Hi, we need a palletizing robot arm of our own. Our dealers sell to small food and feed packers who still stack cartons and sacks by hand, and the big robots are too dear for them. Count on 300 a year. Dealers install and service it themselves, so wear parts should come from a catalogue and change with hand tools. The arm, without its cabinet, should cost us no more than about €15,000 to build.

It has to carry 100 kg, gripper included, with loads up to 600 × 400 mm, keep them level all the way and turn them at least half a turn. I want at least 2.1 m from the column's axis to the tool's axis. Over the pallet, 1.1 to 1.8 m out, the tool face must get from 300 to 1,500 mm above the floor. It should swing at least 140° each way. Aim for 360 full loads an hour with a 100° swing, and for returning to a spot within ±1 mm. These plants work one shift, about 2,000 hours a year, and no gearbox should need changing before 6,000 hours.

It stands indoors in a dusty, dry, fenced hall, bolted to a patch of floor 750 × 750 mm. Keep it under 700 kg, so that an ordinary forklift can place it. Grippers bolt to ISO 9409-1-100-6-M8. It runs from our 400 V servo cabinet, whose cables end in two size 16B industrial plugs; air comes in an 8 mm hose. If a main axis runs away at full speed with a full load, something solid must catch it before the arm or a gearbox breaks.

The designer's answer:

**What 100 kg at full reach asks**

The load weighs 981 N. I place the shoulder 250 mm ahead of the column's axis and 530 mm up, with a lower arm of 1,100 mm, a forearm of 960 mm and a tool axis 170 mm ahead of the wrist. With the lower arm leaning 70° and the forearm level, the reach is 250 + 1,100 sin 70° + 960 + 170 = 2,414 mm.

There the load puts 981 × (1.1 sin 70° + 0.96) = 1,956 N m on the shoulder (J2). With the links I estimate 3,660 N m. The elbow (J3) sees 981 × 0.96 = 942 N m from the load, and about 1,340 N m in all.

**Keeping the carton level**

A gantry keeps loads level easily, but its legs don't fit on a 750 mm patch. An arm can level its wrist with a motor or with rods. The wrist pivot must hold 981 × 0.17 = 167 N m, about 190 N m with the wrist's own weight. A tilt drive for that weighs about 8 kg, two metres out. It also costs a servo, a reducer and a drive, and the level then depends on software.

So two tie rods and a bell crank at the elbow form two parallelograms from turntable to wrist. The rods' shortest levers decide their load. With the lower arm 45° back, the rear rod acts at 147 mm; with the forearm 20° above level, the upper one acts at 79 mm. I double the 190 N m for starts and stops: 380 / 0.147 = 2.6 kN and 380 / 0.0785 = 4.8 kN. The rod ends are rated 88 kN. The rods are Ø30 tubes with 5 mm walls, and the longer one buckles at π² × 210,000 × 31,900 / 1,100² = 55 kN.

The upper parallelogram has a dead point with the forearm 37° above level, so the forearm stops at 20°.

**No counterweight, and the elbow's motor at the elbow**

Balancing half the shoulder's moment at 0.5 m would take 1,830 / (9.81 × 0.5) = 373 kg, which breaks the 700 kg limit. The drives carry the weight instead.

Moving the J3 drive down to the shoulder would save J2 41 × 9.81 × 1.03 = 414 N m. It would need another push rod and crank beside the levelling rods, so the drive stays on the elbow axis.

| Axis | Reducer, rated / peak | Motor | Top speed |
|---|---|---|---|
| J1 | 1,960 / 4,900 N m | 4.4 kW | 119°/s |
| J2 | 3,136 / 7,840 N m | 4.4 kW | 97°/s |
| J3 | 1,078 / 2,695 N m | 2.9 kW | 111°/s |
| J4 | 167 / 412 N m | 0.75 kW | 257°/s |

J2 needs 3,660 / (185 × 0.85) = 23 N m from a motor of 28.4; J3 needs 9.8 of 18.6. Both reducers are loaded beyond their ratings, which hold for 6,000 hours at 15 rpm. A pallet cycle averages under 5 rpm, where the same life allows 3^0.3 = 1.39 times as much: 4,360 and 1,499 N m. The next size up would remove the doubt but costs more. These stay only if a cycle's mean torque, with starts and stops, works out below those figures.

J4 turns a 600 × 400 mm load of about 4.3 kg m². Reaching full speed in 0.2 s takes 97 N m.

**Cables through the turning column**

A motor on the J1 axis would be simplest, but it fills the place where the cables must rise. I take a hollow reducer and set the motor 117 mm aside, with a 22-tooth pinion on a 95-tooth wheel. This spur stage lies before the reducer, so its play is divided: 0.16 / 95 / 34.86 × 2,414 = 0.12 mm at full reach.

Ten cables and the air hose rise as one Ø40 trunk inside an acetal liner. They twist 165° over about half a metre, or 330° a metre, against a rating of 360. From the shoulder seven of them run inside the lower arm to the J3 motor, and five go on through the forearm. The base's rear box carries the two 16B connectors and the air inlet, with a partition between the 400 V side and the signals.

**Iron up to the elbow, aluminium beyond it**

At 300 a year, sand castings suit the links. Patterns cost little beside die-casting tools, and welded boxes would need jigs and stress relief for every arm. Castings get 1 to 2° of draft on most faces and 3 mm of machining stock.

The base is grey iron. Drum, turntable, lower arm, rod bracket and bell crank are ductile iron. The lower arm is a cored box with 12 mm walls, and both its reducer seats and the crank axle's pilot are cut in one set-up, which keeps the two axes parallel. Every kilogram at the wrist costs J2 20 N m, so the forearm and wrist housing are A356. The forearm tapers from 238 × 110 mm to 84 × 82 mm, with 8 mm walls.

Small pieces are turned, milled or laser-cut. Spigots centre the main flanges, and a diamond pin clocks most of them.

**Catching a runaway**

On J1 a pin under the turntable meets a sliding block at 166°. A steel sleeve behind the block bears the drive's peak, 4,900 / 0.195 = 25 kN, without yielding. In a crash it folds. I estimate 70 kN over 46 mm, or 3.2 kJ, against 2.4 kJ in a loaded swing. But a drive that keeps pushing adds 25 kN × 46 mm = 1.2 kJ, which makes 3.6 kJ, so the sleeve must become thicker before release.

J2 and J3 have polyurethane buffers between their own two links, so these load no rod. When a buffer is spent, its screw head is the solid stop.

The forearm's limits to the horizon depend on J2 and J3 together, and these buffers don't cover them everywhere. A fail-safe switch at the wrist cuts the drives 1° past them.

**Building and servicing it**

The column goes together first: J1 reducer, turntable, drum, cable tube and base. Then come the J1 and J2 drives, the lower arm, the forearm with its drive, the crank, the wrist and the rods. Each rod is a turnbuckle with right-hand and left-hand M30 × 2 threads, so a turn changes its length by 4 mm and levels the flange. The harness is built on the bench and fed in at the end, before the base's rear box is closed. Crank and wrist share one taper bearing size, 32006, and catalogue shims set the preload of both. A wrist spacer in one piece would have to be ground to length for each new pair of bearings. So the wrist's spacer has a pocket, which keeps the shims and a loose ring central until the shaft is in. A zero gauge fits each axis, so a dealer can change a motor and reset it.

**Check against the brief**

The model that follows still lacks the buffered stop and the stronger J1 sleeve asked for under Runaway. Both must be in it before release.

- 100 kg: met by calculation; J2 and J3 stay within half their peak torque when still, though above their rated torque at full reach.
- Reach: met, 2,414 mm.
- Height over the pallet: met. The lowest ceiling is 1,699 mm, at 1.8 m out; 300 mm is reached across the whole band.
- Swing and load turning: met, ±165° and ±360°.
- Level: met by the parallelograms, once the rods are set to the links' own 1,100 and 960 mm.
- 360 loads an hour: to be tested. Two swings at about 1.7 s, four arm moves at 1.05 s and a second for gripping make 8.6 s of the 10 allowed.
- ±1 mm: to be tested.
- 6,000 hours: to be tested. Holding a full load still at full reach, J2 and J3 are within their 5 rpm allowance by 16% and 11%; starts and stops must still be added.
- Mass: about 600 kg by estimate, to be weighed.
- Floor patch: met, 677 × 590 mm over the connector housings, without the cabinet's plugs.
- 400 V supply, plugs and hose: met, with 400 V motors, two 16B connectors and an 8 mm union.
- Tool face: met. The rim is Ø125, as in the standard; at Ø124 a gripper could centre only in the Ø63 recess.
- Wear parts: missed in part. Drives, bearings, shims, seals, rod ends and buffers come from catalogues. The J1 wheel and pinion, the harness, its liner and the crush sleeves are our own. For the buyer to decide: may dealers draw these from our own stock? Changing everything with hand tools isn't shown: the J2 reducer weighs about 56 kg and sits behind the lower arm, so that job has to be planned and tried.
- Dust: to be tested. Lip seals, O-rings, sealant and caps close the gears and pivots, but the rod ends run open and need boots if dust wears them.
- Runaway: missed in two regions, and on J1 until its sleeve is strengthened; otherwise to be tested. J1, J2 and J3 have solid stops at their own ends of travel; what the blows on J2 and J3 do to the ears, the reducers and J1's main bearing is yet to be calculated. But with the lower arm leaning beyond 50°, a full-speed move past the forearm's lower limit can bring the upper rod onto the elbow hub. With it leaning less than about 39° forward, J3's upper stop can let the forearm reach the rods' dead point, 37° above level. The switch and brakes alone guard the forearm there, so the controller must slow the arm near both limits. A buffered stop between the forearm and the bell crank, which stays level, must catch it at both; whether it fits round the elbow hub, and stops the arm within the 5° that the upper rod has free past the lower limit, is still to be checked. If J2 runs away against J3's closed brake, 25 N m × 161 / 0.147 m = 27 kN goes into the rear rod, so the crank, that rod, its pins and bracket, and J3's reducer have to be worked out for the full blow.
- Cost: not costed; it must be priced against the €15,000 before release. Rods in place of a tilt drive, the smaller reducers, sand castings and catalogue parts serve it.

One more trade-off: with full load far out, the controller must hold J2 to 3.5 rad/s², and to 2.5 while J1 swings, to keep J1's main bearing within 8,820 N m.

design.py (build123d, millimetres) builds the pieces and their assembly, and ends with product, the parts list, where each made piece names the folder of its shop programs. Part 1 of 5:

FILE: design.py
"""Four-axis palletizing robot: 100 kg payload, two levelling parallelograms, elbow motor at the elbow."""
import functools
import math
from dataclasses import dataclass, field, replace

from build123d import *


# The cabinet and its pendant are a controller of their own; the arm's cables end at the base's connectors.

# ---------------------------------------------------------------- axes and links
SHOULDER_X, SHOULDER_Z = 250, 530
ARM_LENGTH, FOREARM_LENGTH = 1100, 960
FOREARM_DROP = 2
TOOL_AHEAD, TOOL_BELOW = 170, 150  # tool face from the wrist pivot
REAR_PIN, FRONT_PIN = (-292, 84), (210, 160)  # crank pins from the elbow
REAR_ROD_OUT, UPPER_ROD_OUT = 187, 125  # rods from the middle plane
PAYLOAD = 100  # kg

# ---------------------------------------------------------------- shop standards
DRAFT, STOCK, BLEND = 1.5, 3, 3  # sand castings: degrees, machining stock, radius of inside corners
LEAD_IN, SPOT_FACE = 0.5, 2  # on every seat and spigot; under screw heads on cast faces
EDGE_BREAK = 0.3  # milled edges that a hand meets are broken so far in the programs
RAMP, RAMP_ANGLE = 2.5, 30  # the long lead-in, where an O-ring enters a seat or a shaft goes in blind
RAMP_RISE = RAMP * math.tan(math.radians(RAMP_ANGLE))
SLIP, WIDE_SLIP, PRESS = 0.04, 0.12, 0.04  # off a spigot or pin; off a spigot in a milled seat over 100 across; onto a pressed shaft
PITCH = {3: 0.5, 4: 0.7, 5: 0.8, 6: 1, 8: 1.25, 10: 1.5, 12: 1.75, 16: 2}
TAP_DRILL = {3: 2.5, 4: 3.3, 5: 4.2, 6: 5, 8: 6.8, 10: 8.5, 12: 10.2, 16: 14}
CLEAR = {3: 3.4, 4: 4.5, 5: 5.5, 6: 6.6, 8: 9, 10: 11, 12: 13.5, 16: 17.5}
CAP_HEAD = {3: (5.5, 2.5), 4: (7, 3), 5: (8.5, 4), 6: (10, 5), 8: (13, 6), 10: (16, 8), 12: (18, 10), 16: (24, 14)}  # ISO 4762: head, key
DRILL_POINT = 140
SUNK_HEAD = 11.2  # ISO 10642 M5
DOWEL = (8, 20)  # shank and length of the pin that clocks each main flange
# A flange is centred by its spigot, so its pin has a diamond head: it bears across the radius and leaves 0.18 each way along it
DIAMOND_HEAD, DIAMOND_LAND, DIAMOND_NARROW = (7.9, 9), 2, 5.6  # diameter, length; width of its two lands; across its relieved sides
DIAMOND_PRESS = 0.02  # its shank is ground to p6, for a hole of H7
ZERO_GAUGE = 8  # the pin or key that sets an axis to its zero

SIDE = Rot(90, 0, 0)  # links are drawn in side view: X forward, Y up, Z toward the rods
FLIP = Rot(180, 0, 0)
UP = (Align.CENTER, Align.CENTER, Align.MIN)


def level(z):
    return Plane.XY.offset(z)


def polar(r, degrees, centre=(0, 0)):
    return centre[0] + r * math.cos(math.radians(degrees)), centre[1] + r * math.sin(math.radians(degrees))


def ring(pcd, count, start=0, centre=(0, 0)):
    return [polar(pcd / 2, start + 360 * k / count, centre) for k in range(count)]


def clusters(pcd, spread, start=90):
    """Three groups of holes between the three crankshafts of a cycloidal reducer."""
    return [polar(pcd / 2, start + middle + a) for middle in (0, 120, 240) for a in spread]


def grid(dx, dy, centre=(0, 0)):
    return [(centre[0] + i * dx / 2, centre[1] + j * dy / 2) for i, j in ((-1, -1), (1, -1), (1, 1), (-1, 1))]


def tangent(point, centre, r, hand):
    """Where a line from the point touches the circle; hand 1 is anticlockwise from the point."""
    dx, dy = point[0] - centre[0], point[1] - centre[1]
    return polar(r, math.degrees(math.atan2(dy, dx) + hand * math.acos(r / math.hypot(dx, dy))), centre)


def spun(outline):
    """A solid of revolution about Z from (radius, z) corners."""
    return Solid.revolve(Face(Wire.make_polygon([(r, 0, z) for r, z in outline])), 360, Axis.Z)


def boss(d, start, end, centre=(0, 0), draft=DRAFT):
    """A cast round, d across at start, that narrows by the draft toward end."""
    tip = d / 2 - abs(end - start) * math.tan(math.radians(draft))
    return Pos(*centre) * spun([(0, start), (d / 2, start), (tip, end), (0, end)])


def inside_corners(part, x=None, y=None, z=None):
    """The edges where two faces meet in a hollow, whose middles lie within these spans."""
    rims = [(face, set(face.edges())) for face in part.faces()]

    def hollow(edge):
        middle = edge.position_at(0.5)
        if any(span and not span[0] <= at <= span[1] for span, at in zip((x, y, z), middle)):
            return False
        ways = [face.normal_at(middle) for face, rim in rims if edge in rim]
        return ways[0].get_angle(ways[-1]) > 20 and part.is_inside(middle + (ways[0] - ways[-1]).normalized() * 0.2)

    return part.edges().filter_by(hollow)


def about(at, within=0.1):
    return at - within, at + within


@dataclass(frozen=True)
class Holes:
    """Like holes that start at height z of a frame, on the face that looks up (side 1) or down (side -1).
    kind: drill, tap, ream, sink (countersunk), flat (spot face or counterbore), room (milled clear), seat (H7, with a lead-in)."""
    name: str
    kind: str
    d: float
    spots: list
    z: float
    depth: float
    side: int = 1
    through: bool = False
    fine: float = 0
    frame: Location = field(default_factory=Location)
    onward: float = 0  # the drill goes on so far, to meet another hole
    ramp: bool = False  # a seat with the long lead-in

    @property
    def pitch(self):
        return self.fine or PITCH[self.d]

    @property
    def pilot(self):
        return self.d - self.fine if self.fine else TAP_DRILL[self.d]

    @property
    def drilled(self):
        return self.depth + self.onward + (3 * self.pitch if self.kind == "tap" else 3 if self.kind == "ream" else 0)

    def places(self, lift=0):
        return [self.frame * Pos(x, y, self.z + self.side * lift) * (Location() if self.side > 0 else FLIP) for x, y in self.spots]

    def cutters(self):
        r, low, over = self.d / 2, -self.depth, STOCK + 1 if self.kind in ("flat", "room") else LEAD_IN
        if self.kind == "seat":
            wide, deep = (RAMP_RISE, RAMP) if self.ramp else (LEAD_IN, LEAD_IN)
            wall = [(r + wide, over), (r + wide, 0), (r, -deep)]
        elif self.kind == "sink":
            wall = [(SUNK_HEAD / 2, over), (SUNK_HEAD / 2, 0), (r, r - SUNK_HEAD / 2)]
        else:
            wall = [(r, over)]
        if self.through:
            floor = [(r, low - LEAD_IN), (0, low - LEAD_IN)]
        elif self.kind in ("drill", "tap", "ream"):
            core = {"drill": self.d, "ream": self.d - 0.2}.get(self.kind) or self.pilot
            point = [(core / 2, -self.drilled), (0, -self.drilled - core / 2 / math.tan(math.radians(DRILL_POINT / 2)))]
            floor = point if self.kind == "drill" else [(r, low), (core / 2, low), *point]
        else:
            floor = [(r, low), (0, low)]
        cutter = spun([(0, over), *wall, *floor])
        return [place * cutter for place in self.places()]

    def threads(self):
        ends = zip(self.places(), self.places(-self.depth))
        return [{"male": False, "d": self.d, "pitch": self.pitch, "from": list(a.position), "to": list(b.position)} for a, b in ends]


def dowel_holes(spots, z, side=1, frame=Location()):
    return Holes("dowel", "ream", DOWEL[0], spots, z, DOWEL[1] / 2 + 1, side, frame=frame)


@dataclass(frozen=True)
class Slot:
    """What a cutter of diameter d takes between two points, from height z of a frame into the face that looks up (side 1) or down (side -1)."""
    name: str
    d: float
    spots: list
    z: float
    depth: float
    side: int = 1
    frame: Location = field(default_factory=Location)

    places = Holes.places

    def cutters(self):
        with BuildSketch(level(self.z), mode=Mode.PRIVATE) as way:
            SlotArc(Edge.make_line(*self.spots), self.d)
        return [self.frame * Solid.extrude(way.sketch.face(), (0, 0, -self.side * self.depth))]


def machine(*groups):
    """Cuts the holes and slots into the part that is being built."""
    for holes in groups:
        add(holes.cutters(), mode=Mode.SUBTRACT)


@dataclass(frozen=True)
class Turned:
    """A turned section along Z from start: outside and bore as (diameter, up to z) steps; every outer corner has a lead-in."""
    start: float
    outside: list
    bore: list = ()
    edge: float = LEAD_IN
    ramp: float = 0  # the diameter that starts with the long lead-in

    def flank(self, steps, way):
        corners, low = [], self.start
        for k, (d, high) in enumerate(steps):
            r, cut = d / 2, self.edge
            first = k == 0 or way * (d - steps[k - 1][0]) > 2 * cut
            last = k == len(steps) - 1 or way * (d - steps[k + 1][0]) > 2 * cut
            wide, long = (RAMP_RISE, RAMP) if d == self.ramp else (cut, cut)
            corners += [(r - way * wide, low), (r, low + long)] if d and first else [(r, low)]
            corners += [(r, high - cut), (r - way * cut, high)] if d and last else [(r, high)]
            low = high
        return corners

    @property
    def end(self):
        return self.outside[-1][1]

    def outline(self):
        inside = self.flank(self.bore or [(0, self.end)], -1)
        return self.flank(self.outside, 1) + inside[::-1]


def turn(section):
    """Revolves the section into the part that is being built."""
    with BuildSketch(Plane.XZ) as half:
        Polygon(*section.outline(), align=None)
    revolve(half.sketch, axis=Axis.Z)


def cut_groove(d, start, wide):
    """Necks the part that is being built down to the diameter d."""
    add(spun([(d / 2, start), (d, start), (d, start + wide), (d / 2, start + wide)]), mode=Mode.SUBTRACT)


CENTRE = [(0, 0)]


# ---------------------------------------------------------------- bought drives
@dataclass(frozen=True)
class Motor:
    """A brake servomotor: flange face on z = 0, shaft toward -Z, sockets on +Y."""
    square: float
    notch: float
    flange: float
    body: float
    encoder: tuple  # diameter, length
    pilot: tuple
    pcd: float
    screw: int
    shaft: tuple
    key: tuple  # width, height over the shaft, length
    end_screw: int
    socket: tuple  # threads of the power and encoder sockets

    @property
    def spots(self):
        return ring(self.pcd, 4, 45)

    @property
    def sockets(self):
        """Power and brake, then encoder and thermistor."""
        power, encoder = self.socket
        return [(Pos(0, self.square / 2, self.body - back) * Rot(-90, 0, 0), d) for back, d in ((2.3 * encoder + 1.1 * power, power), (1.2 * encoder, encoder))]

    @property
    def end_hole(self):
        return Holes("shaft end", "tap", self.end_screw, CENTRE, -self.shaft[1], 2.5 * self.end_screw, -1)


MOTOR_44 = Motor(178, 30, 18, 190, (90, 54), (114.3, 5), 200, 12, (35, 65), (10, 3, 45), 8, (40, 23))  # frame 180, 4.4 kW
MOTOR_29 = replace(MOTOR_44, body=160, socket=(23, 23))
MOTOR_075 = Motor(80, 14.5, 8, 168, (72, 10), (70, 3), 90, 6, (19, 35), (6, 2.5, 22), 5, (15, 15))  # frame 80, 0.75 kW
MOTOR_FACE = 50  # J2 and J3 motors from the middle plane


@dataclass(frozen=True)
class Reducer:
    """A cycloidal reducer: output face on z = 0, motor side toward +Z."""
    carrier: float
    length: float
    case: tuple  # diameter, from, to
    spigot: float
    flange: tuple  # diameter, from, to
    bolts: tuple  # screw circle, count, screw, first angle
    output: list
    bore: list
    ratio: float
    ports: list = ()
    pins: list = ()  # dowel holes in the flange

    @property
    def spots(self):
        pcd, count, _, start = self.bolts
        return ring(pcd, count, start)

    @property
    def race(self):
        return round((self.spigot - self.carrier) / 4), round(self.length / 7)

    @property
    def seal_bore(self):
        return self.spigot - 2 * CORD_GROOVE[1]

    @property
    def seal_z(self):
        return (self.flange[2] + self.case[2]) / 2


J1_OUTPUT, J1_PORT = clusters(196, (-18, 0, 18), 30), [(0, 98)]
J2_OUTER, J2_INNER = clusters(220, (-32.5, -19.5, -6.5, 6.5, 19.5, 32.5)), clusters(172, (-10, 10))  # M12 and M16 screws of the shoulder hub
J3_OUTPUT, J3_PORTS = clusters(142, (-22.5, -7.5, 7.5, 22.5)) + clusters(106, (-10, 10)), [polar(62, 270), polar(62, 150)]  # M10 screws and grease ports of the elbow hub
J4_OUTPUT, J4_DOWEL, J4_PORT_ANGLE = ring(44, 6), [polar(36, 30)], 180
J4_PORT = [polar(38, J4_PORT_ANGLE)]
J1_DOWEL, J2_DOWEL, J3_DOWEL = [polar(70, 30)], [(0, 60)], [polar(62, 30)]  # in the carriers
# The J1 centre gear runs in two bearings 61816: it stands on one in the carrier, and the other floats in the turntable
SLEEVE_BEARING, INNER_RING_SHOULDER, OUTER_RING_SHOULDER = (80, 100, 10), 87, 93


def seen_from_motor(spots):
    return [(-x, y) for x, y in spots]


J1_REDUCER = Reducer(260, 102, (300, 13, 98), 300, (347, 59, 84), (324, 18, 12, 10), [Holes("output", "tap", 16, J1_OUTPUT, 0, 28, -1), dowel_holes(J1_DOWEL, 0, -1)],
                     [(60.1, 51), (OUTER_RING_SHOULDER, 54), (SLEEVE_BEARING[1], 90), (128, 102)], 34.86, J1_PORT, ring(324, 1, 180))  # hollow
J2_REDUCER = Reducer(245, 135, (284, 35, 128), 284, (325, 69, 99), (304, 16, 12, 0),
                     [Holes("output", "tap", 12, J2_OUTER, 0, 23, -1), Holes("output", "tap", 16, J2_INNER, 0, 28, -1), dowel_holes(seen_from_motor(J2_DOWEL), 0, -1)],
                     [(0, 15), (31, 92), (53, 135)], 185, pins=ring(304, 8, 11.25))
J3_REDUCER = Reducer(160, 112, (196, 35, 108), 196, (244, 66, 84), (222, 12, 10, 15), [Holes("output", "tap", 10, J3_OUTPUT, 0, 20, -1), dowel_holes(seen_from_motor(J3_DOWEL), 0, -1)],
                     [(0, 15), (31, 92), (53, 112)], 161, seen_from_motor(J3_PORTS), ring(222, 1))
J4_REDUCER = Reducer(92, 62, (123, 4, 58), 110, (145, 28, 38), (134, 16, 6, 11.25), [Holes("output", "tap", 10, J4_OUTPUT, 0, 18, -1), Holes("dowel", "ream", DOWEL[0], J4_DOWEL, 0, 9, -1)],
                     [(0, 8), (15, 42), (30, 62)], 105, J4_PORT)
CARRIER_FACE = 120  # J2 and J3 output faces from the middle plane
INPUT_GEAR = Turned(-140, [(30, -75), (50, -6)], [(9, -65), (35, -6)])  # from the motor's face
J4_INPUT_GEAR = Turned(-70, [(14, -42), (28, -4)], [(5.5, -35), (19, -4)])
CORD, CORD_GROOVE = 3, (4.2, 2.4)  # O-rings on spigots: cord; groove width and depth
RING_BORES = {"J1": 290, "J2": 275, "J3": 188, "J4": 103, "Tube": 56}  # as bought: each is stretched by about 2% into its groove, and is drawn as it sits
THIN_CORD, THIN_GROOVE, PORT_RING = 2, (2.65, 1.6), 10  # O-rings on the cable tube and round the grease ports; the latter's bore
COPPER_RING = 1  # DIN 7603, under the screw of each input gear, so that no grease gets past the shaft seal


def port_seals(spots, z, side, frame=Location()):
    return Holes("port O-rings", "flat", PORT_RING + 2 * THIN_CORD, spots, z, THIN_GROOVE[1], side, frame=frame)


def grease_drain(radius, z, port, angle):
    """A plugged hole from a round piece's rim to the foot of a reducer's grease port."""
    return Holes("grease drain", "tap", 10, [(0, -z)], radius, 12, fine=1, frame=Rot(0, 0, angle - 90) * Rot(-90, 0, 0), onward=radius - math.hypot(*port[0]) - 12)


# ---------------------------------------------------------------- buffered stops of J2 and J3
# Each joint has both stops between its own two links, so that none loads the crank or a rod. A polyurethane buffer lands just past the range;
# it stops the loaded link and its motor from full speed. When its stroke is spent, the head of its M12 screw is a solid stop.
LARGE_BUFFER, BACK_BUFFER, SMALL_BUFFER = (65, 32), (65, 25), (50, 32)  # width, height: square pads for J2, forward and back, which the ear's root keeps from turning; round ones for J3
BUFFER_DISC, BUFFER_BORE, BUFFER_EDGE, BUFFER_SCREW = 3, 22, 3, (12, 25)  # the steel plate under the screw's head; the room round it; radius of the edges
STOP_CUTTER, STOP_STOCK, OVERRUN = 20, STOCK + 1, 0.4  # the end mill that faces ears and lugs, and what it takes; degrees from a range's end to its buffer
J2_RANGE = [-45, 70]
SHOULDER_EAR, EAR_RADIUS, EAR_HALF, EAR_Z = 164, 198, 23, 83  # angle on the lower arm; to the buffers' axis; half its thickness; that axis from the middle plane
ELBOW_LIMITS, LEAN = (20, -110), 50  # forearm to the horizon; the lower arm's lean at which all of that is free
J3_RANGE = [-up - FOREARM_DROP - LEAN for up in ELBOW_LIMITS]
ELBOW_LUG, ELBOW_LUG_RADIUS, ELBOW_LUG_HALF, ELBOW_LUG_Z = 210, 150, 23, 82
J2_STOPS, J3_STOPS = ((high + OVERRUN, low - OVERRUN) for low, high in (J2_RANGE, J3_RANGE))
# A buffered stop between the forearm and the level bell crank is still missing, and must be in before release; it puts J3's torque into the rods, which have to be worked out for it.
# So far only a switch in the stop circuit, which needs no zero, guards the forearm's limits to the horizon:
# it trips 1 degree past them, and the rods run free for 4 degrees more
SWITCH_LIMITS = (ELBOW_LIMITS[0] + 1, ELBOW_LIMITS[1] - 1)
SWITCH_RADIUS, SWITCH_ANGLE, SWITCH_GAP, SWITCH_SIZE, SWITCH_NUT = 62, -20, 2, (12, 50), (17, 4)  # its place in the wrist's far cheek; to the vane; thread, length; across flats, height


def stop_lug(rows, flanks, parting=0, spread=(0, 0), lean=0):
    """A cast lug that stands out along X. Rows are (z, from, to). Its flanks lie at these y at its tip, spread toward its root by these angles,
    and fall away from the parting by the draft; the first leans in from the last row."""
    def run(long, degrees):
        return abs(long) * math.tan(math.radians(degrees))

    def row(z, start, end):
        draft = run(z - parting, DRAFT)
        right = [(x, flanks[0] - run(tip - x, spread[0]) + draft + run(rows[-1][0] - z, lean), z) for x in (start, end)]
        return Wire.make_polygon(right + [(x, flanks[1] + run(tip - x, spread[1]) - draft, z) for x in (end, start)])

    tip = max(end for _, _, end in rows)
    return Solid.make_loft([row(*sizes) for sizes in rows], True)


def stop_face(frame, y, way, reach, heights):
    """The milled flank of an ear or lug, at y in its frame, that looks toward +Y (way 1) or -Y. Reach is from and to along X; the cutter comes in at the first height."""
    beside, (top, floor) = y + way * STOP_CUTTER / 2, heights
    return Slot("stop face", STOP_CUTTER, [(reach[1] + STOP_CUTTER, beside), (reach[0], beside)], top, abs(top - floor), 1 if top > floor else -1, frame)


def buffer_tap(frame, radius, half, z):
    """The thread through an ear or lug that has a buffer on each flank."""
    return Holes("buffers", "tap", BUFFER_SCREW[0], CENTRE, 0, 2 * half, through=True, frame=frame * Pos(radius, half, z) * Rot(-90, 0, 0))


# ---------------------------------------------------------------- base
PLATE, PLATE_CORNER, PLATE_THICK = 590, 50, 22
BASE_TOP, HUB_FOOT, HUB_TOP = 112, 400, 360
HUB_ROOM = (360, 326, 87)  # diameter at the floor and at the roof, height
RIB_FOOT, RIB_TOP, RIB_REACH = 84, 60, 298  # diagonal ribs: widths, and toe from the axis
LUG_X, LUG_WIDE, LUG_REACH, LUG_TOP, LUG_HOLES = 108, 44, 258, 104, (48, 88)  # transport lugs
CROTCH = (184, 70)  # a gusset fills the sharp corner between lug and rib: from the axis, height
DOWEL_PAD = (110, 48, 234, 27)  # length, width, from the axis, height
BOX_REAR, BOX_WIDE, BOX_TOP, BOX_WALL, BOX_ROOM = -345, 264, 146, 18, 120  # connector box
BOX_EDGE = 1  # what the mill leaves of the cast chamfer round the connector face
TUNNEL_WIDE, TUNNEL_Z = 200, (BOX_WALL + HUB_ROOM[2]) / 2
END_WALL, END_WALL_THICK = STOCK - BOX_ROOM, 20  # the box's inner end, from its rear face
BOX_OPENING, BOX_MOUTH = (BOX_WIDE - 2 * BOX_WALL - 4, BOX_TOP - 2 * BOX_WALL, 10), (148, 74, 25)  # at the rear, and in the end wall: width, height, corner
BOX_PLATE, BOX_PLATE_AT, BASE_EARTH = (176, 92, 4), (-21, -6), (-50, 46.5)  # the gland plate covers the whole mouth
BOX_GLANDS, BOX_PLATE_SPOTS = [(BOX_PLATE_AT[0] + x, BOX_PLATE_AT[1]) for x in (-40, 40)], grid(158, 72, BOX_PLATE_AT)  # power, then signals and air
# The J1 stop block lies in a track in the roof of the box, which is blind at both ends, with a steel crush sleeve between it and each end; two screws at 20 N m hold it down in a T-slot (DIN 650, 12).
# A sleeve bears J1's peak (25 kN) without a set. In a crash it folds, with the block's friction at about 70 kN for 46 mm: 3.2 kJ against 2.4 of a loaded swing, and J1 stays short of 180. It is then renewed
STOP_RADIUS, STOP_X, STOP_SIZE, STOP_SEAT = 195, -197, (32, 66, 54), 120  # to the pin; the block's middle, its size and its seat, to meet the pin near its root
CRUSH, CRUSH_WALL, CRUSH_FLOOR, CRUSH_Z = (25, 75), 2.5, 4, 15  # diameter, length; its axis over the block's seat
TRACK = (STOP_SIZE[0] + 4, STOP_SIZE[1] + 2 * CRUSH[1] + 1, 6.5)  # width, length, corner
T_THROAT, T_CAVITY = (12, 12), (20, 8)  # width and depth of each
T_WAY = [(STOP_X, -93), (STOP_X, 72)]
T_ENTRY = Holes("T-nuts' way in", "flat", 27, T_WAY[:1], STOP_SEAT, T_THROAT[1] + T_CAVITY[1])
T_SLOT = [Slot("T-slot, throat", T_THROAT[0], T_WAY, STOP_SEAT, T_ENTRY.depth), Slot("T-slot, cavity", T_CAVITY[0], T_WAY, STOP_SEAT - T_THROAT[1], T_CAVITY[1])]
TRACK_GAP = Slot("track, gap beside the drum", T_THROAT[0], [(STOP_X + TRACK[0] / 2 + 2, y) for y in (-50, 50)], BOX_TOP, BOX_TOP - STOP_SEAT)  # it takes away the wall where that runs out thin
LINTEL = (14, 16)  # behind the gland nuts the mouth is lower, to floor the T-slot: from the end wall, by how much
DRUM_D, DRUM_SPIGOT = 346, 240
REAR_FACE = Pos(BOX_REAR, 0, BOX_TOP / 2) * Plane((0, 0, 0), (0, -1, 0), (-1, 0, 0)).location
COVER_SPOTS = grid(BOX_WIDE - BOX_WALL - 4, 110) + [(0, -(BOX_TOP - BOX_WALL) / 2), (0, (BOX_TOP - BOX_WALL) / 2)]
DRUM_SPOTS = ring(290, 12, 15)
DRUM_DOWEL = ring(290, 1)
STOP_SPOTS = [(0, -17), (0, 17)]
ANCHORS = grid(520, 330) + grid(330, 520)  # M20 floor anchors
BASE_BELOW = [Holes("drum screws", "flat", 22, DRUM_SPOTS, HUB_ROOM[2], SPOT_FACE, -1),
              Holes("drum screws", "drill", CLEAR[12], DRUM_SPOTS, HUB_ROOM[2] + SPOT_FACE, BASE_TOP - HUB_ROOM[2] - SPOT_FACE, -1, True),
              Holes("anchors", "drill", 22, ANCHORS, 0, PLATE_THICK, -1, True),
              Holes("floor dowels", "ream", 16, [(0, -DOWEL_PAD[2]), (0, DOWEL_PAD[2])], 0, DOWEL_PAD[3], -1, True)]
BASE_ABOVE = [Holes("drum seat", "seat", DRUM_SPIGOT, CENTRE, BASE_TOP, BASE_TOP - HUB_ROOM[2], 1, True),
              Holes("anchor washers", "flat", 42, ANCHORS, PLATE_THICK, SPOT_FACE),
              dowel_holes(DRUM_DOWEL, BASE_TOP)]
BASE_REAR = [Holes("connector plate", "tap", 6, COVER_SPOTS, 0, 14, frame=REAR_FACE), Holes("gland plate", "tap", 6, BOX_PLATE_SPOTS, END_WALL, 12, frame=REAR_FACE),
             Holes("earth screw", "tap", 5, [BASE_EARTH], END_WALL, 7.5, frame=REAR_FACE)]
BASE_LUGS = [Holes("transport brackets", "tap", 12, [(x, z) for x in (-LUG_X, LUG_X) for z in LUG_HOLES], LUG_REACH, 24, frame=Rot(0, 0, a) * SIDE) for a in (0, 180)]
DRUM_FACE = Holes("drum face", "room", DRUM_D + 10, CENTRE, BASE_TOP + STOCK, STOCK)  # the box stands back from it


@functools.cache
def base_core():
    """The room under the hub, the tunnel, its mouth and the connector box."""
    foot, roof, high = HUB_ROOM
    wall = BOX_REAR - END_WALL
    with BuildPart() as core:
        add(spun([(0, -STOCK), (foot / 2, -STOCK), (roof / 2, high), (0, high)]))
        fillet(core.edges().group_by(Axis.Z)[-1], 4)
        add(boss(DRUM_SPIGOT - 2 * STOCK, high, BASE_TOP + STOCK))
        with BuildSketch(Plane.YZ.offset(BOX_REAR - STOCK)):
            with Locations((0, BOX_TOP / 2)):
                RectangleRounded(*BOX_OPENING)
        extrude(amount=BOX_ROOM)
        fillet(core.faces().filter_by(Axis.X).sort_by(Axis.X)[-1].edges(), BLEND)
        for long, lower in ((LINTEL[0], 0), (2 * END_WALL_THICK, LINTEL[1])):
            with BuildSketch(Plane.YZ.offset(wall - 1)):
                with Locations((-BOX_PLATE_AT[0], (BOX_TOP - lower) / 2 + BOX_PLATE_AT[1])):
                    RectangleRounded(BOX_MOUTH[0], BOX_MOUTH[1] - lower, BOX_MOUTH[2])
            extrude(amount=long + 1)
        with BuildSketch(Plane.YZ.offset(wall + END_WALL_THICK)):
            with Locations((0, TUNNEL_Z)):
                RectangleRounded(TUNNEL_WIDE, high - BOX_WALL - 10, 10)
        extrude(amount=BOX_ROOM - END_WALL_THICK)
    return core.part


@functools.cache
def base_body():
    with BuildPart() as base:
        with BuildSketch(level(-STOCK)) as foot:
            Rectangle(PLATE, PLATE)
            chamfer(foot.vertices(), PLATE_CORNER)
        extrude(amount=PLATE_THICK + STOCK, taper=DRAFT)
        add(spun([(0, PLATE_THICK), (HUB_FOOT / 2, PLATE_THICK), (HUB_TOP / 2, BASE_TOP + STOCK), (0, BASE_TOP + STOCK)]))
        with BuildPart(mode=Mode.PRIVATE) as rib:
            with BuildSketch(level(PLATE_THICK)):
                Polygon(*grid(RIB_REACH - 150, RIB_FOOT, ((RIB_REACH + 150) / 2, 0)), align=None)
            with BuildSketch(level(BASE_TOP - 3)):
                Polygon(*grid(24, RIB_TOP, (HUB_TOP / 2 - 17, 0)), align=None)
            loft(ruled=True)
            fillet(rib.faces().filter_by(lambda f: f.normal_at().X > 0.3)[0].edges().group_by(Axis.Z)[1], 4)
        with PolarLocations(0, 4, 45):
            add(rib.part)
        with BuildPart(mode=Mode.PRIVATE) as lugs:
            with BuildSketch(level(PLATE_THICK)):
                with Locations((-LUG_X, 0), (LUG_X, 0)):
                    RectangleRounded(LUG_WIDE, 2 * LUG_REACH, 6)
            extrude(amount=LUG_TOP - PLATE_THICK, taper=DRAFT)
            fillet(lugs.edges().group_by(Axis.Z)[-1], 3)
        add(lugs.part)
        with BuildSketch(level(PLATE_THICK)):
            with GridLocations(2 * LUG_X + LUG_WIDE - 2, 2 * CROTCH[0], 2, 2):
                RegularPolygon(LUG_WIDE / 2, 8, major_radius=False)
        extrude(amount=CROTCH[1] - PLATE_THICK, taper=18)
        with BuildSketch(level(PLATE_THICK)):
            with Locations((0, -DOWEL_PAD[2]), (0, DOWEL_PAD[2])):
                RectangleRounded(*DOWEL_PAD[:2], 8)
        extrude(amount=DOWEL_PAD[3] - PLATE_THICK, taper=5)
        with BuildPart(mode=Mode.PRIVATE) as box:
            with BuildSketch(level(-STOCK)):
                with Locations((BOX_REAR - 10, 0)):
                    Rectangle(230, BOX_WIDE, align=(Align.MIN, Align.CENTER))
            extrude(amount=BOX_TOP + STOCK, taper=DRAFT)
            fillet(box.edges().group_by(Axis.Z)[-1].filter_by(Axis.X), 6)
            split(bisect_by=Plane.YZ.offset(BOX_REAR - STOCK))
            chamfer(box.faces().sort_by(Axis.X)[0].edges().group_by(Axis.Z)[-1], STOCK + BOX_EDGE)
            add(boss(DRUM_FACE.d + 6, BOX_TOP + 1, BASE_TOP + STOCK), mode=Mode.SUBTRACT)
        add(box.part)
        fillet(inside_corners(base.part, z=about(PLATE_THICK)), BLEND + 1)
    return base.part


def stop_track():
    """The floor of the stop block's track."""
    with BuildSketch(level(STOP_SEAT)) as track:
        with Locations((STOP_X, 0)):
            RectangleRounded(*TRACK)
    return track.sketch


def make_base():
    with BuildPart() as base:
        add(base_body())
        add(base_core(), mode=Mode.SUBTRACT)
        split(bisect_by=Plane.XY)
        split(bisect_by=Plane.YZ.offset(BOX_REAR))
        extrude(stop_track(), BOX_TOP - STOP_SEAT + 1, mode=Mode.SUBTRACT)
        machine(DRUM_FACE, TRACK_GAP, T_ENTRY, *T_SLOT, *BASE_BELOW, *BASE_ABOVE, *BASE_REAR, *BASE_LUGS)
    return base.part


STOP_HOLES = [Holes("screw heads", "flat", 18, STOP_SPOTS, STOP_SIZE[2], 10.5), Holes("screws", "drill", CLEAR[10], STOP_SPOTS, STOP_SIZE[2] - 10.5, STOP_SIZE[2] - 10.5, 1, True)]
CRUSH_TAPS = [Holes("crush sleeve", "tap", 8, [(0, CRUSH_Z)], STOP_SIZE[1] / 2, STOP_SIZE[1] / 2 - STOP_SPOTS[1][1] - 3, 1, True, frame=Rot(0, 0, a) * SIDE) for a in (0, 180)]
CRUSH_SLEEVE = Turned(0, [CRUSH])
CRUSH_HOLES = [Holes("bore", "flat", CRUSH[0] - 2 * CRUSH_WALL, CENTRE, CRUSH[1], CRUSH[1] - CRUSH_FLOOR), Holes("screw hole", "drill", CLEAR[8], CENTRE, CRUSH_FLOOR, CRUSH_FLOOR, 1, True)]


def make_stop_block():
    with BuildPart() as block:
        with BuildSketch():
            RectangleRounded(*STOP_SIZE[:2], 4)
        extrude(amount=STOP_SIZE[2])
        machine(*STOP_HOLES, *CRUSH_TAPS)
    return block.part


def make_crush_sleeve():
    return turned_piece(CRUSH_SLEEVE, *CRUSH_HOLES)


# Connector plate, with cut-outs for two 16B rectangular bulkhead housings and for the board, which comes out on its lid
PANEL, PANEL_PLAY = (BOX_WIDE - 6, BOX_TOP - 2, 6), 0.4
INLET_X, INLET_CUT, INLET_SCREWS, INLET_SIZE = (-6, -68), (35, 82), (32, 103), (43, 113, 29)  # signal and power connector
AIR_INLET, AIR_D, PANEL_EARTH = (92, -42), 16, (-100, -38)
BOARD_AT, BOARD_SIZE, BOARD_SPOTS, STANDOFF = (64, 16), (84, 64, 1.6), grid(76, 56), 10  # encoder backup board
LID, LID_SPOTS, LID_WINDOW = (96, 92), grid(80, 80), (87, 67)
GASKET, GASKET_GAP = 3, 2  # closed-cell EPDM foam under both plates and the lid: as cut, and as squeezed
PARTITION, PARTITION_X = (-END_WALL - BOX_PLATE[2] - 1, BOX_OPENING[1] - 6, 3), -28  # welded to the gland plate; it shuts the 400 V side off from signals and battery
CELL_AT, CELL_PEGS, CELL_PEG = (-16, 13), [(2.75, 6), (49.25, -6)], 2.6  # the cell holder's plus pin; its two pegs from there
BOARD_PLUGS = [(-36, y) for y in (-16.5, -5.5, 5.5, 16.5)]  # one for each encoder
INLET_SPOTS = [spot for x in INLET_X for spot in grid(*INLET_SCREWS, (x, 0))]
PANEL_TAPS = [Holes("bulkhead housings", "tap", 4, INLET_SPOTS, PANEL[2], PANEL[2], 1, True),
              Holes("battery lid", "tap", 4, LID_SPOTS, PANEL[2], PANEL[2], 1, True, frame=Pos(*BOARD_AT)),
              Holes("earth screw", "tap", 5, [PANEL_EARTH], PANEL[2], PANEL[2], 1, True)]
LID_TAPS = Holes("board standoffs", "tap", 3, BOARD_SPOTS, PANEL[2], PANEL[2], 1, True)
LID_HOLES = Holes("screws", "drill", CLEAR[4], LID_SPOTS, PANEL[2], PANEL[2], 1, True)


def connector_plate_blank():
    with BuildSketch() as blank:
        RectangleRounded(*PANEL[:2], 5)
        with Locations(*[(x, 0) for x in INLET_X]):
            RectangleRounded(*INLET_CUT, 2, mode=Mode.SUBTRACT)
        with Locations(BOARD_AT):
            RectangleRounded(*LID_WINDOW, 2, mode=Mode.SUBTRACT)
        with Locations(*COVER_SPOTS):
            Circle(CLEAR[6] / 2, mode=Mode.SUBTRACT)
        with Locations(AIR_INLET):
            Circle((AIR_D + PANEL_PLAY) / 2, mode=Mode.SUBTRACT)
    return blank.sketch


def make_connector_plate():
    with BuildPart() as plate:
        extrude(connector_plate_blank(), PANEL[2])
        machine(*PANEL_TAPS)
    return plate.part


def battery_lid_blank():
    with BuildSketch() as blank:
        RectangleRounded(*LID, 5)
    return blank.sketch


def make_battery_lid():
    with BuildPart() as lid:
        extrude(battery_lid_blank(), PANEL[2])
        machine(LID_TAPS, LID_HOLES)
    return lid.part


def box_gland_plate_blank():
    with BuildSketch() as blank:
        with Locations(BOX_PLATE_AT):
            RectangleRounded(*BOX_PLATE[:2], 8)
        with Locations(*BOX_GLANDS):
            Circle((GLAND_D + PANEL_PLAY) / 2, mode=Mode.SUBTRACT)
        with Locations(*BOX_PLATE_SPOTS):
            Circle(CLEAR[6] / 2, mode=Mode.SUBTRACT)
    return blank.sketch


def make_box_gland_plate():
    with BuildPart() as plate:
        extrude(box_gland_plate_blank(), BOX_PLATE[2])
    return plate.part


def box_partition_blank():
    with BuildSketch() as blank:
        RectangleRounded(*PARTITION[:2], 2)
    return blank.sketch


def make_box_partition():
    with BuildPart() as partition:
        extrude(box_partition_blank(), PARTITION[2])
    return partition.part


@dataclass(frozen=True)
class Gasket:
    """Outline and window are width, height and corner radius."""
    outline: tuple
    window: tuple
    spots: list
    screw: int
    centre: tuple = (0, 0)


BOX_GASKET = Gasket((*BOX_PLATE[:2], 8), BOX_MOUTH, BOX_PLATE_SPOTS, 6, BOX_PLATE_AT)
PANEL_GASKET, LID_GASKET = Gasket((*PANEL[:2], 5), BOX_OPENING, COVER_SPOTS, 6), Gasket((*LID, 5), (*LID_WINDOW, 2), LID_SPOTS, 4)


def gasket(size):
    with BuildPart() as frame:
        with BuildSketch():
            with Locations(size.centre):
                RectangleRounded(*size.outline)
                RectangleRounded(*size.window, mode=Mode.SUBTRACT)
            with Locations(*size.spots):
                Circle(CLEAR[size.screw] / 2, mode=Mode.SUBTRACT)
        extrude(amount=GASKET)
    return frame.part


def make_box_gasket():
    return gasket(BOX_GASKET)


def make_connector_plate_gasket():
    return gasket(PANEL_GASKET)


def make_lid_gasket():
    return gasket(LID_GASKET)


def make_backup_board():
    with BuildPart() as board:
        with BuildSketch():
            Rectangle(*BOARD_SIZE[:2])
            with Locations(*BOARD_SPOTS):
                Circle(1.6, mode=Mode.SUBTRACT)
            with Locations(CELL_AT), Locations(*CELL_PEGS):
                Circle(CELL_PEG / 2, mode=Mode.SUBTRACT)
        extrude(amount=BOARD_SIZE[2])
    return board.part


# ---------------------------------------------------------------- J1
DRUM_HIGH, DRUM_FLOOR, DRUM_UNDER = 70, 25, -6  # floor and spigot
TUBE_D, TUBE_FLANGE = 60, (92, 6)
TUBE_SPOTS = ring(78, 4, 45)
DRUM = Turned(DRUM_UNDER, [(DRUM_SPIGOT - WIDE_SLIP, 0), (DRUM_D, DRUM_HIGH)], [(TUBE_D + 0.1, DRUM_FLOOR), (J1_REDUCER.carrier, DRUM_FLOOR + 5), (316, DRUM_HIGH)], 1, TUBE_D + 0.1)
DRAIN_Z = 12  # the grease drains under the carrier to a plug on the far side
DRUM_PORT = grease_drain(DRUM_D / 2, DRAIN_Z, J1_PORT, 90)
DRUM_ZERO = Slot("zero key slot", ZERO_GAUGE, [(0, DRUM_D / 2 + ZERO_GAUGE), (0, DRUM_D / 2 - ZERO_GAUGE)], DRUM_HIGH, 6)  # in line with one in the skirt at the zero of J1
DRUM_INSIDE = [port_seals(J1_PORT, DRUM_FLOOR, 1), Holes("grease way", "drill", 8, J1_PORT, DRUM_FLOOR - THIN_GROOVE[1], DRUM_FLOOR - THIN_GROOVE[1] - DRAIN_Z),
               dowel_holes(J1_DOWEL, DRUM_FLOOR)]
DRUM_HOLES = [Holes("carrier screws", "drill", CLEAR[16], J1_OUTPUT, DRUM_UNDER, DRUM_FLOOR - DRUM_UNDER, -1, True),
              Holes("base screws", "tap", 12, DRUM_SPOTS, 0, 20, -1), Holes("cable tube", "tap", 6, TUBE_SPOTS, DRUM_UNDER, 13, -1), dowel_holes(DRUM_DOWEL, 0, -1)]
J1_FACE = BASE_TOP + DRUM_FLOOR
TUBE_Z = BASE_TOP + DRUM_UNDER
TUBE = Turned(-TUBE_FLANGE[1], [(TUBE_FLANGE[0], 0), (TUBE_D, 196)], [(53, 196)], 1)
TUBE_GROOVE = (TUBE_D - 2 * THIN_GROOVE[1], 40, THIN_GROOVE[0])  # its O-ring seals in the carrier's bore
TUBE_HOLES = [Holes("screws", "drill", CLEAR[6], TUBE_SPOTS, TUBE.start, TUBE_FLANGE[1], -1, True)]
# An acetal liner keeps the harness off the steel. It hangs by its collar on the tube's rim, tight for 25 mm below it, and stands out at the foot
LINER = Turned(TUBE.start - 6, [(TUBE.bore[0][0] - 0.4, TUBE.end - 25), (TUBE.bore[0][0] + 0.1, TUBE.end), (TUBE_D - 2, TUBE.end + 5)], [(47, TUBE.end + 5)], 1.2)
MODULE, PINION_TEETH, WHEEL_TEETH, BACKLASH = 2, 22, 95, 0.08
J1_MOTOR_ANGLE = 100  # from the front; the motor stands behind the large window
J1_MOTOR_AT = polar(MODULE * (PINION_TEETH + WHEEL_TEETH) / 2, J1_MOTOR_ANGLE)
WHEEL_Z, WHEEL_WIDE, SLEEVE_D = 241, 20, SLEEVE_BEARING[0]  # wheel on the reducer's centre gear
WHEEL = Turned(0, [(MODULE * (WHEEL_TEETH + 2), WHEEL_WIDE), (INNER_RING_SHOULDER, 34)], [(SLEEVE_D, 34)])
WHEEL_SPOTS = ring(106, 6)
WHEEL_HOLES = [Holes("screws", "drill", CLEAR[8], WHEEL_SPOTS, 0, WHEEL_WIDE, -1, True)]
SLEEVE_FOOT = J1_FACE + J1_REDUCER.bore[1][1] - WHEEL_Z
SLEEVE = Turned(SLEEVE_FOOT, [(SLEEVE_D, SLEEVE_FOOT + SLEEVE_BEARING[2]), (INNER_RING_SHOULDER, -12), (126, 0), (SLEEVE_D, WHEEL.end + SLEEVE_BEARING[2])], [(64, WHEEL.end + SLEEVE_BEARING[2])])
SLEEVE_TAPS = Holes("wheel", "tap", 8, WHEEL_SPOTS, 0, 12, 1, True)
PEDESTAL_D, PEDESTAL_TOP, MOTOR_PLATE = 132, 323, (180, 26)  # plate: square, thickness
J1_MOTOR_Z = PEDESTAL_TOP + MOTOR_PLATE[1]
PINION_FACE = (WHEEL_Z - 1 - J1_MOTOR_Z, WHEEL_Z + WHEEL_WIDE + 1 - J1_MOTOR_Z)
PINION_HEAD = 9  # counterbore for its screw
PINION = Turned(PINION_FACE[0], [(MODULE * (PINION_TEETH + 2), PINION_FACE[1]), (38, -70), (50, -6)], [(14, PINION_FACE[0] + PINION_HEAD), (CLEAR[8], -MOTOR_44.shaft[1]), (MOTOR_44.shaft[0], -6)])
KEYWAY_END, KEY_PLAY = -56, 0.3
KEY_RUN_OUT = (42.6, KEYWAY_END - 5, 5)  # a groove for the slotting tool to run out in: diameter, from, width
SEAL_50, SEAL_60, SEAL_28, SEAL_40 = (50, 72, 8), (60, 80, 8), (28, 40, 7), (40, 62, 7)  # DIN 3760
SEAL_PRESS = 0.3
PLATE_SPOTS, PLATE_SPIGOT = ring(98, 6), (80, 4)  # motor plate on the pedestal
PLATE_SEAT = PLATE_SPIGOT[1] + CORD_GROOVE[1]  # an O-ring lies under the spigot


def motor_seat(z, side, wall, frame=Location(), thread=20):
    """Pilot, seal seat, shaft hole and screw holes for a frame 180 motor."""
    deep = MOTOR_44.pilot[1] + 1
    return [Holes("motor pilot", "seat", MOTOR_44.pilot[0], CENTRE, z, deep, side, frame=frame),
            Holes("shaft seal", "seat", SEAL_50[1], CENTRE, z - side * deep, SEAL_50[2] + 0.5, side, frame=frame),
            Holes("shaft hole", "room", 56, CENTRE, z - side * (deep + SEAL_50[2] + 0.5), wall - deep - SEAL_50[2] - 0.5, side, True, frame=frame),
            Holes("motor screws", "tap", 12, MOTOR_44.spots, z, wall if wall < 27 else thread, side, wall < 27, frame=frame)]


MOTOR_PLATE_HOLES = [*motor_seat(MOTOR_PLATE[1], 1, MOTOR_PLATE[1])[:2], Holes("shaft hole", "room", 56, CENTRE, 11.5, 11.5 + PLATE_SPIGOT[1], 1, True), motor_seat(MOTOR_PLATE[1], 1, MOTOR_PLATE[1])[3],
                     Holes("screw heads", "flat", 14, PLATE_SPOTS, 20, 8.5), Holes("pedestal screws", "drill", CLEAR[8], PLATE_SPOTS, 11.5, 11.5, 1, True)]


def involute_gear(teeth):
    """Spur teeth of 20 degrees, a tooth on +X."""
    pitch, pressure = MODULE * teeth / 2, math.radians(20)
    base, tip, root = pitch * math.cos(pressure), pitch + MODULE + 0.2, pitch - 1.25 * MODULE

    def half(r):
        a = math.acos(min(base / r, 1))
        return math.degrees((math.pi * MODULE / 2 - BACKLASH) / (2 * pitch) + math.tan(pressure) - pressure - math.tan(a) + a)

    low = max(base, root)
    radii = (low, (low + tip) / 2, tip)
    edges = []
    for k in range(teeth):
        at, step = 360 * k / teeth, 360 / teeth
        rise, fall = [polar(r, at - half(r)) for r in radii], [polar(r, at + half(r)) for r in radii[::-1]]
        edges += [Edge.make_three_point_arc(*rise), Edge.make_line(rise[-1], fall[0]), Edge.make_three_point_arc(*fall)]
        gap = [fall[-1], polar(root, at + half(low)), polar(root, at + step - half(low)), polar(low, at + step - half(low))]
        edges += [Edge.make_line(a, b) for a, b in zip(gap, gap[1:]) if math.dist(a, b) > 1e-6]
    return Face(Wire(edges))


def cut_teeth(teeth, start, end):
    gaps = Face(Wire.make_circle(MODULE * (teeth / 2 + 2)), [involute_gear(teeth).outer_wire()])
    extrude(Pos(0, 0, start) * gaps, end - start, dir=(0, 0, 1), mode=Mode.SUBTRACT)


def cut_keyway(motor, start, end):
    """DIN 6885 keyway on +X."""
    width, high, _ = motor.key
    add(Solid.make_box(motor.shaft[0] / 2 + high + KEY_PLAY, width, end - start, Plane((0, -width / 2, start))), mode=Mode.SUBTRACT)


def make_drum():
    with BuildPart() as drum:
        turn(DRUM)
        machine(*DRUM_HOLES, *DRUM_INSIDE, DRUM_PORT, DRUM_ZERO)
    return drum.part


def make_cable_tube():
    with BuildPart() as tube:
        turn(TUBE)
        cut_groove(*TUBE_GROOVE)
        machine(*TUBE_HOLES)
    return tube.part


def make_tube_liner():
    return turned_piece(LINER)


def make_j1_wheel():
    with BuildPart() as wheel:
        turn(WHEEL)
        machine(*WHEEL_HOLES)
        cut_teeth(WHEEL_TEETH, 0, WHEEL_WIDE)
    return wheel.part


def make_j1_pinion():
    with BuildPart() as pinion:
        turn(PINION)
        d, start, wide = KEY_RUN_OUT
        add(boss(d, start, start + wide, draft=0), mode=Mode.SUBTRACT)
        cut_keyway(MOTOR_44, KEYWAY_END, PINION.end)
        cut_teeth(PINION_TEETH, *PINION_FACE)
    return pinion.part


def motor_plate_outline():
    with BuildSketch() as outline:
        RectangleRounded(MOTOR_PLATE[0], MOTOR_PLATE[0], 16)
    return outline.sketch


def make_motor_plate():
    with BuildPart() as plate:
        extrude(motor_plate_outline(), MOTOR_PLATE[1])
        r, deep = (PLATE_SPIGOT[0] - SLIP) / 2, PLATE_SPIGOT[1]
        add(spun([(0, 0), (r, 0), (r, LEAD_IN - deep), (r - LEAD_IN, -deep), (0, -deep)]))
        machine(*MOTOR_PLATE_HOLES)
    return plate.part


# ---------------------------------------------------------------- turntable (drawn in side view, from the foot of J1)
SKIRT_D, SKIRT_FROM, SKIRT_TO, SKIRT_BORE = 370, 183, 266, 352
STEP_D, STEP_TOP, COLLAR_D, COLLAR_TOP = 292, 293, 120, 299
BARREL_D, BARREL_NEAR, BARREL_FAR, MOTOR_WELL = 348, 48, -87, 272  # shoulder barrel

WALL_FAR, WALL_REAR = 22, [(-136, 280), (-136, 395), (-120, 431), (-84, 530)]  # the windowed wall: its far face and its rear edge
WALL_POST = (14, 622)  # behind the lower arm it rises to carry the harness clip: rear edge, top
WINDOWS = [(0, 100, 382), (138, 62, 372)]  # middle, width, top
GUSSET_REAR, GUSSET_TOE, GUSSET_FLARE, GUSSET_WALL = 85, (182, 250), (-140, 395), 20  # under the barrel
LUG_CORNER = (362, 332)  # the step under the barrel
STOP_LUG, STOP_PIN_D, STOP_PIN_SEAT = (52, 227), 28, 40  # the stop pin's lug: width, top, to hold the pin in a blow
LUG_POCKET, LUG_FLOOR = [(290, 346), (353, 346), (392, 450), (325, 390)], -14  # from the motor's side
FOOT_WIDE, FOOT_FROM, FOOT_TO, FOOT_SEAT = 95, -216, -119, 58  # the rod bracket's foot, from its pin
FOOT_MIDDLE, FOOT_PITCH = -167, 50
CLIP_PAD = (150, 216, 730)  # harness bracket on the barrel: from, to, height; it also backs the forward lug's root
BRACKET_PLATE, BRACKET_FLANGE, BRACKET_SHEET, BRACKET_SCREWS = (58, 78), 45, 2, (38, 68)  # harness brackets
BRACKET_MIDDLE = 34  # its screws, from the flange
SHOULDER = (SHOULDER_X, SHOULDER_Z)
BRACKET_PIN = (SHOULDER_X + REAR_PIN[0], SHOULDER_Z + REAR_PIN[1])
UPRIGHT = Rot(-90, 0, 0)  # a frame with Z up, inside a link's side view
BARREL = Pos(*SHOULDER)
ON_PEDESTAL = UPRIGHT * Pos(*J1_MOTOR_AT)
J1_SEAT = J1_FACE + J1_REDUCER.flange[2]
GEAR_ROOM, PINION_CORE = (204, WHEEL_Z + WHEEL.end - 1), 48
BEARING_TOP = WHEEL_Z + WHEEL.end + SLEEVE_BEARING[2] + 0.3  # the outer ring floats
TUBE_SEAL_TOP = BEARING_TOP + 10.5
J2_SEAT = CARRIER_FACE - J2_REDUCER.flange[2]
J2_ROOM = (252, -20)
FOOT_SPOTS = grid(FOOT_PITCH, FOOT_PITCH, (0, FOOT_MIDDLE))
FOOT_DOWELS = [(0, FOOT_MIDDLE - FOOT_PITCH / 2), (0, FOOT_MIDDLE + FOOT_PITCH / 2)]
STOP_PIN_HOLES = [Holes("stop pin", "seat", STOP_PIN_D, [(STOP_RADIUS, 0)], SKIRT_FROM, STOP_PIN_SEAT, -1, frame=UPRIGHT),
                  Holes("drift hole", "drill", 9, [(STOP_RADIUS, 0)], SKIRT_FROM + STOP_PIN_SEAT, STOP_LUG[1] - SKIRT_FROM - STOP_PIN_SEAT, -1, True, frame=UPRIGHT)]
SKIRT_ZERO = Slot("zero key slot", ZERO_GAUGE, [(0, SKIRT_D / 2 + ZERO_GAUGE), (0, SKIRT_BORE / 2 - 1)], SKIRT_FROM, 6, -1, UPRIGHT)
# The two lugs of J2, each in the frame of the lower arm's ear as its buffer lands: forward on the barrel, back on the wall; their tips stand out a little beside the arm
AT_LUGS = [BARREL * Rot(0, 0, SHOULDER_EAR - lean) for lean in J2_STOPS]
FORWARD_FACE, BACK_FACE, LUG_HIGH, LUG_FROM, LUG_TO = -EAR_HALF - LARGE_BUFFER[1], EAR_HALF + BACK_BUFFER[1], 111, 166, 232
LUG_PLANS = [[(LUG_FROM, FORWARD_FACE + STOP_STOCK), (126, -118), (142, -123), (LUG_TO, -80), (LUG_TO, FORWARD_FACE + STOP_STOCK)],
             [(LUG_FROM - 2, BACK_FACE - STOP_STOCK), (LUG_TO, BACK_FACE - STOP_STOCK), (LUG_TO, 70), (210, 83), (142, 123), (126, 118)]]  # a tail along the barrel's rim backs each
LUG_ROOT = [(-40, 120, 150), (0, 120, 200), (30, 120, LUG_TO + 2), (BARREL_NEAR, 120, LUG_TO + 1.5)]  # a gusset runs from the forward lug into the barrel: height, from, to
LUG_ROOT_FLANKS, LUG_ROOT_SPREAD, LUG_ROOT_LEAN = (-83, -40), (26, 50), 30
LUG_FACES = [stop_face(at, y, way, (LUG_FROM - 6, LUG_TO), (LUG_HIGH, BARREL_NEAR + 1)) for at, y, way in zip(AT_LUGS, (FORWARD_FACE, BACK_FACE), (1, -1))]
J2_ZERO = (58, 178)  # a pin goes through the lower arm's back into the forward lug at the zero of J2
TURNTABLE_BELOW = [Holes("skirt", "room", SKIRT_BORE, CENTRE, SKIRT_FROM, J1_SEAT - SKIRT_FROM, -1, frame=UPRIGHT),
                   Holes("J1 reducer", "seat", J1_REDUCER.spigot, CENTRE, J1_SEAT, WHEEL_Z - J1_SEAT, -1, frame=UPRIGHT, ramp=True),
                   Holes("gear room", "room", GEAR_ROOM[0], CENTRE, WHEEL_Z, GEAR_ROOM[1] - WHEEL_Z, -1, frame=UPRIGHT),
                   Holes("centre gear bearing", "seat", SLEEVE_BEARING[1], CENTRE, GEAR_ROOM[1], BEARING_TOP - GEAR_ROOM[1], -1, frame=UPRIGHT),
                   Holes("bearing relief", "room", OUTER_RING_SHOULDER, CENTRE, BEARING_TOP, 2, -1, frame=UPRIGHT),
                   Holes("tube seal", "seat", SEAL_60[1], CENTRE, BEARING_TOP + 2, SEAL_60[2] + 0.5, -1, frame=UPRIGHT),
                   Holes("tube hole", "room", 64, CENTRE, TUBE_SEAL_TOP, COLLAR_TOP + 1 - TUBE_SEAL_TOP, -1, True, frame=UPRIGHT),
                   Holes("J1 case screws", "tap", 12, J1_REDUCER.spots, J1_SEAT, 23, -1, frame=UPRIGHT), dowel_holes(J1_REDUCER.pins, J1_SEAT, -1, UPRIGHT)]
J1_FILL = Holes("grease filler", "tap", 10, [(-88, 5)], STEP_TOP - 2, STEP_TOP - 2 - GEAR_ROOM[1], 1, True, 1, UPRIGHT)
CLIP_SCREWS = Holes("harness bracket", "tap", 5, grid(*BRACKET_SCREWS, (CLIP_PAD[0] + BRACKET_MIDDLE, 0)), CLIP_PAD[2], 11, frame=UPRIGHT)
TURNTABLE_ABOVE = [Holes("motor plate spigot", "seat", PLATE_SPIGOT[0], CENTRE, PEDESTAL_TOP, PLATE_SEAT, frame=ON_PEDESTAL),
                   Holes("pinion way", "room", 56, CENTRE, PEDESTAL_TOP - PLATE_SEAT, PEDESTAL_TOP - PLATE_SEAT - WHEEL_Z, 1, True, frame=ON_PEDESTAL),
                   Holes("motor plate", "tap", 8, PLATE_SPOTS, PEDESTAL_TOP, 17, frame=ON_PEDESTAL),
                   replace(J1_FILL, kind="flat", d=18, z=STEP_TOP, depth=2, through=False), J1_FILL, CLIP_SCREWS]
TURNTABLE_NEAR = [Holes("J2 flange room", "room", J2_REDUCER.flange[0] + 2, CENTRE, BARREL_NEAR, BARREL_NEAR - J2_SEAT, frame=BARREL),
                  Holes("J2 reducer", "seat", J2_REDUCER.spigot, CENTRE, J2_SEAT, 31, frame=BARREL, ramp=True),
                  Holes("J2 case screws", "tap", 12, J2_REDUCER.spots, J2_SEAT, 23, frame=BARREL),
                  Holes("rod bracket", "tap", 12, FOOT_SPOTS, FOOT_SEAT, 22, frame=Pos(*BRACKET_PIN)),
                  Holes("bracket dowels", "ream", 10, FOOT_DOWELS, FOOT_SEAT, 15, frame=Pos(*BRACKET_PIN)),
                  Holes("window cover", "tap", 6, grid(82, 34, (WINDOWS[1][0], 323)), BARREL_NEAR, 10),
                  Holes("zero pin", "ream", ZERO_GAUGE, [J2_ZERO], LUG_HIGH, 14, frame=BARREL), dowel_holes(seen_from_motor(J2_REDUCER.pins[:1]), J2_SEAT, 1, BARREL)]
J2_PORTS = Holes("grease ports", "tap", 10, [(0, -110), (0, 110)], -MOTOR_FACE, MOTOR_FACE + J2_ROOM[1], -1, True, 1, BARREL)
TURNTABLE_PADS = [Holes("pedestal", "room", PEDESTAL_D + 2, CENTRE, PEDESTAL_TOP + STOCK, STOCK, frame=ON_PEDESTAL),
                  Holes("clip pad", "room", 108, [((CLIP_PAD[0] + CLIP_PAD[1]) / 2, 0)], CLIP_PAD[2] + STOCK, STOCK, frame=UPRIGHT),
                  Holes("bracket pad", "room", 150, [(0, FOOT_MIDDLE - 3)], FOOT_SEAT + STOCK, STOCK, frame=Pos(*BRACKET_PIN))]
WALL_CLIP = Holes("trunk clip", "tap", 6, [(29, 605)], WALL_FAR, 14, -1)  # it centres the harness over the tube, and a driver reaches it over the J1 motor
TURNTABLE_FAR = [Holes("motor face", "room", 256, CENTRE, -MOTOR_FACE - STOCK, STOCK, -1, frame=BARREL), *motor_seat(-MOTOR_FACE, -1, MOTOR_FACE + J2_ROOM[1], BARREL), J2_PORTS]


def both_ways(corners, near, far):
    """A cast rib or pad that narrows from the parting toward both ends."""
    outline = Wire.make_polygon(corners)
    return Solid.make_loft([Pos(0, 0, z) * (outline.offset_2d(-abs(z) * math.tan(math.radians(1.1)), Kind.INTERSECTION) if z else outline) for z in (far, 0, near)], True)


def crown(top):
    """What lies over a level face that falls away from the parting by the draft."""
    fall = 250 * math.tan(math.radians(1))
    roof = Wire.make_polygon([(-250, top, 0), (-250, top - fall, 250), (-250, top + 60, 250), (-250, top + 60, -250), (-250, top - fall, -250)])
    return Solid.extrude(Face(roof), (500, 0, 0))


@functools.cache
def turntable_cores():
    """The J1 gear room with the pinion's way, and the J2 gear room with the motor's well."""
    gears = UPRIGHT * spun([(0, SKIRT_FROM - STOCK), (SKIRT_BORE / 2 - STOCK, SKIRT_FROM - STOCK), (SKIRT_BORE / 2 - STOCK - 1, J1_SEAT - STOCK), (J1_REDUCER.spigot / 2 - STOCK, J1_SEAT - STOCK),
                            (J1_REDUCER.spigot / 2 - STOCK - 1, WHEEL_Z - STOCK), (GEAR_ROOM[0] / 2 - STOCK, WHEEL_Z - STOCK), (GEAR_ROOM[0] / 2 - STOCK - 1, GEAR_ROOM[1] - STOCK),
                            (28, GEAR_ROOM[1] - STOCK), (27, COLLAR_TOP + 1), (0, COLLAR_TOP + 1)])
    flange, spigot, far = J2_REDUCER.flange[0] / 2 - 2, J2_REDUCER.spigot / 2 - STOCK, -MOTOR_FACE - STOCK
    shoulder = BARREL * spun([(0, BARREL_NEAR + 1), (flange, BARREL_NEAR + 1), (flange - 1, J2_SEAT + STOCK), (spigot, J2_SEAT + STOCK), (spigot - 1, J2_SEAT - 28), (J2_ROOM[0] / 2, J2_SEAT - 28),
                              (J2_ROOM[0] / 2 - 1, J2_ROOM[1] + 3), (J2_ROOM[0] / 2 - 4, J2_ROOM[1]), (24, J2_ROOM[1]), (24, far), (MOTOR_WELL / 2 - 5, far), (MOTOR_WELL / 2 - 1, far - 4),
                              (MOTOR_WELL / 2, BARREL_FAR - 1), (0, BARREL_FAR - 1)])
    return gears + ON_PEDESTAL * boss(PINION_CORE, J1_SEAT, PEDESTAL_TOP + STOCK + 1, draft=0), shoulder


def arch(x, wide, top):
    left, right, spring, sill = x - wide / 2, x + wide / 2, top - wide / 2, STEP_TOP + 1
    with BuildSketch(level(WALL_FAR - 1)) as window:
        with BuildLine():
            Polyline((left, spring), (left, sill), (right, sill), (right, spring))
            ThreePointArc((right, spring), (x, top), (left, spring))
        make_face()
    return window.sketch
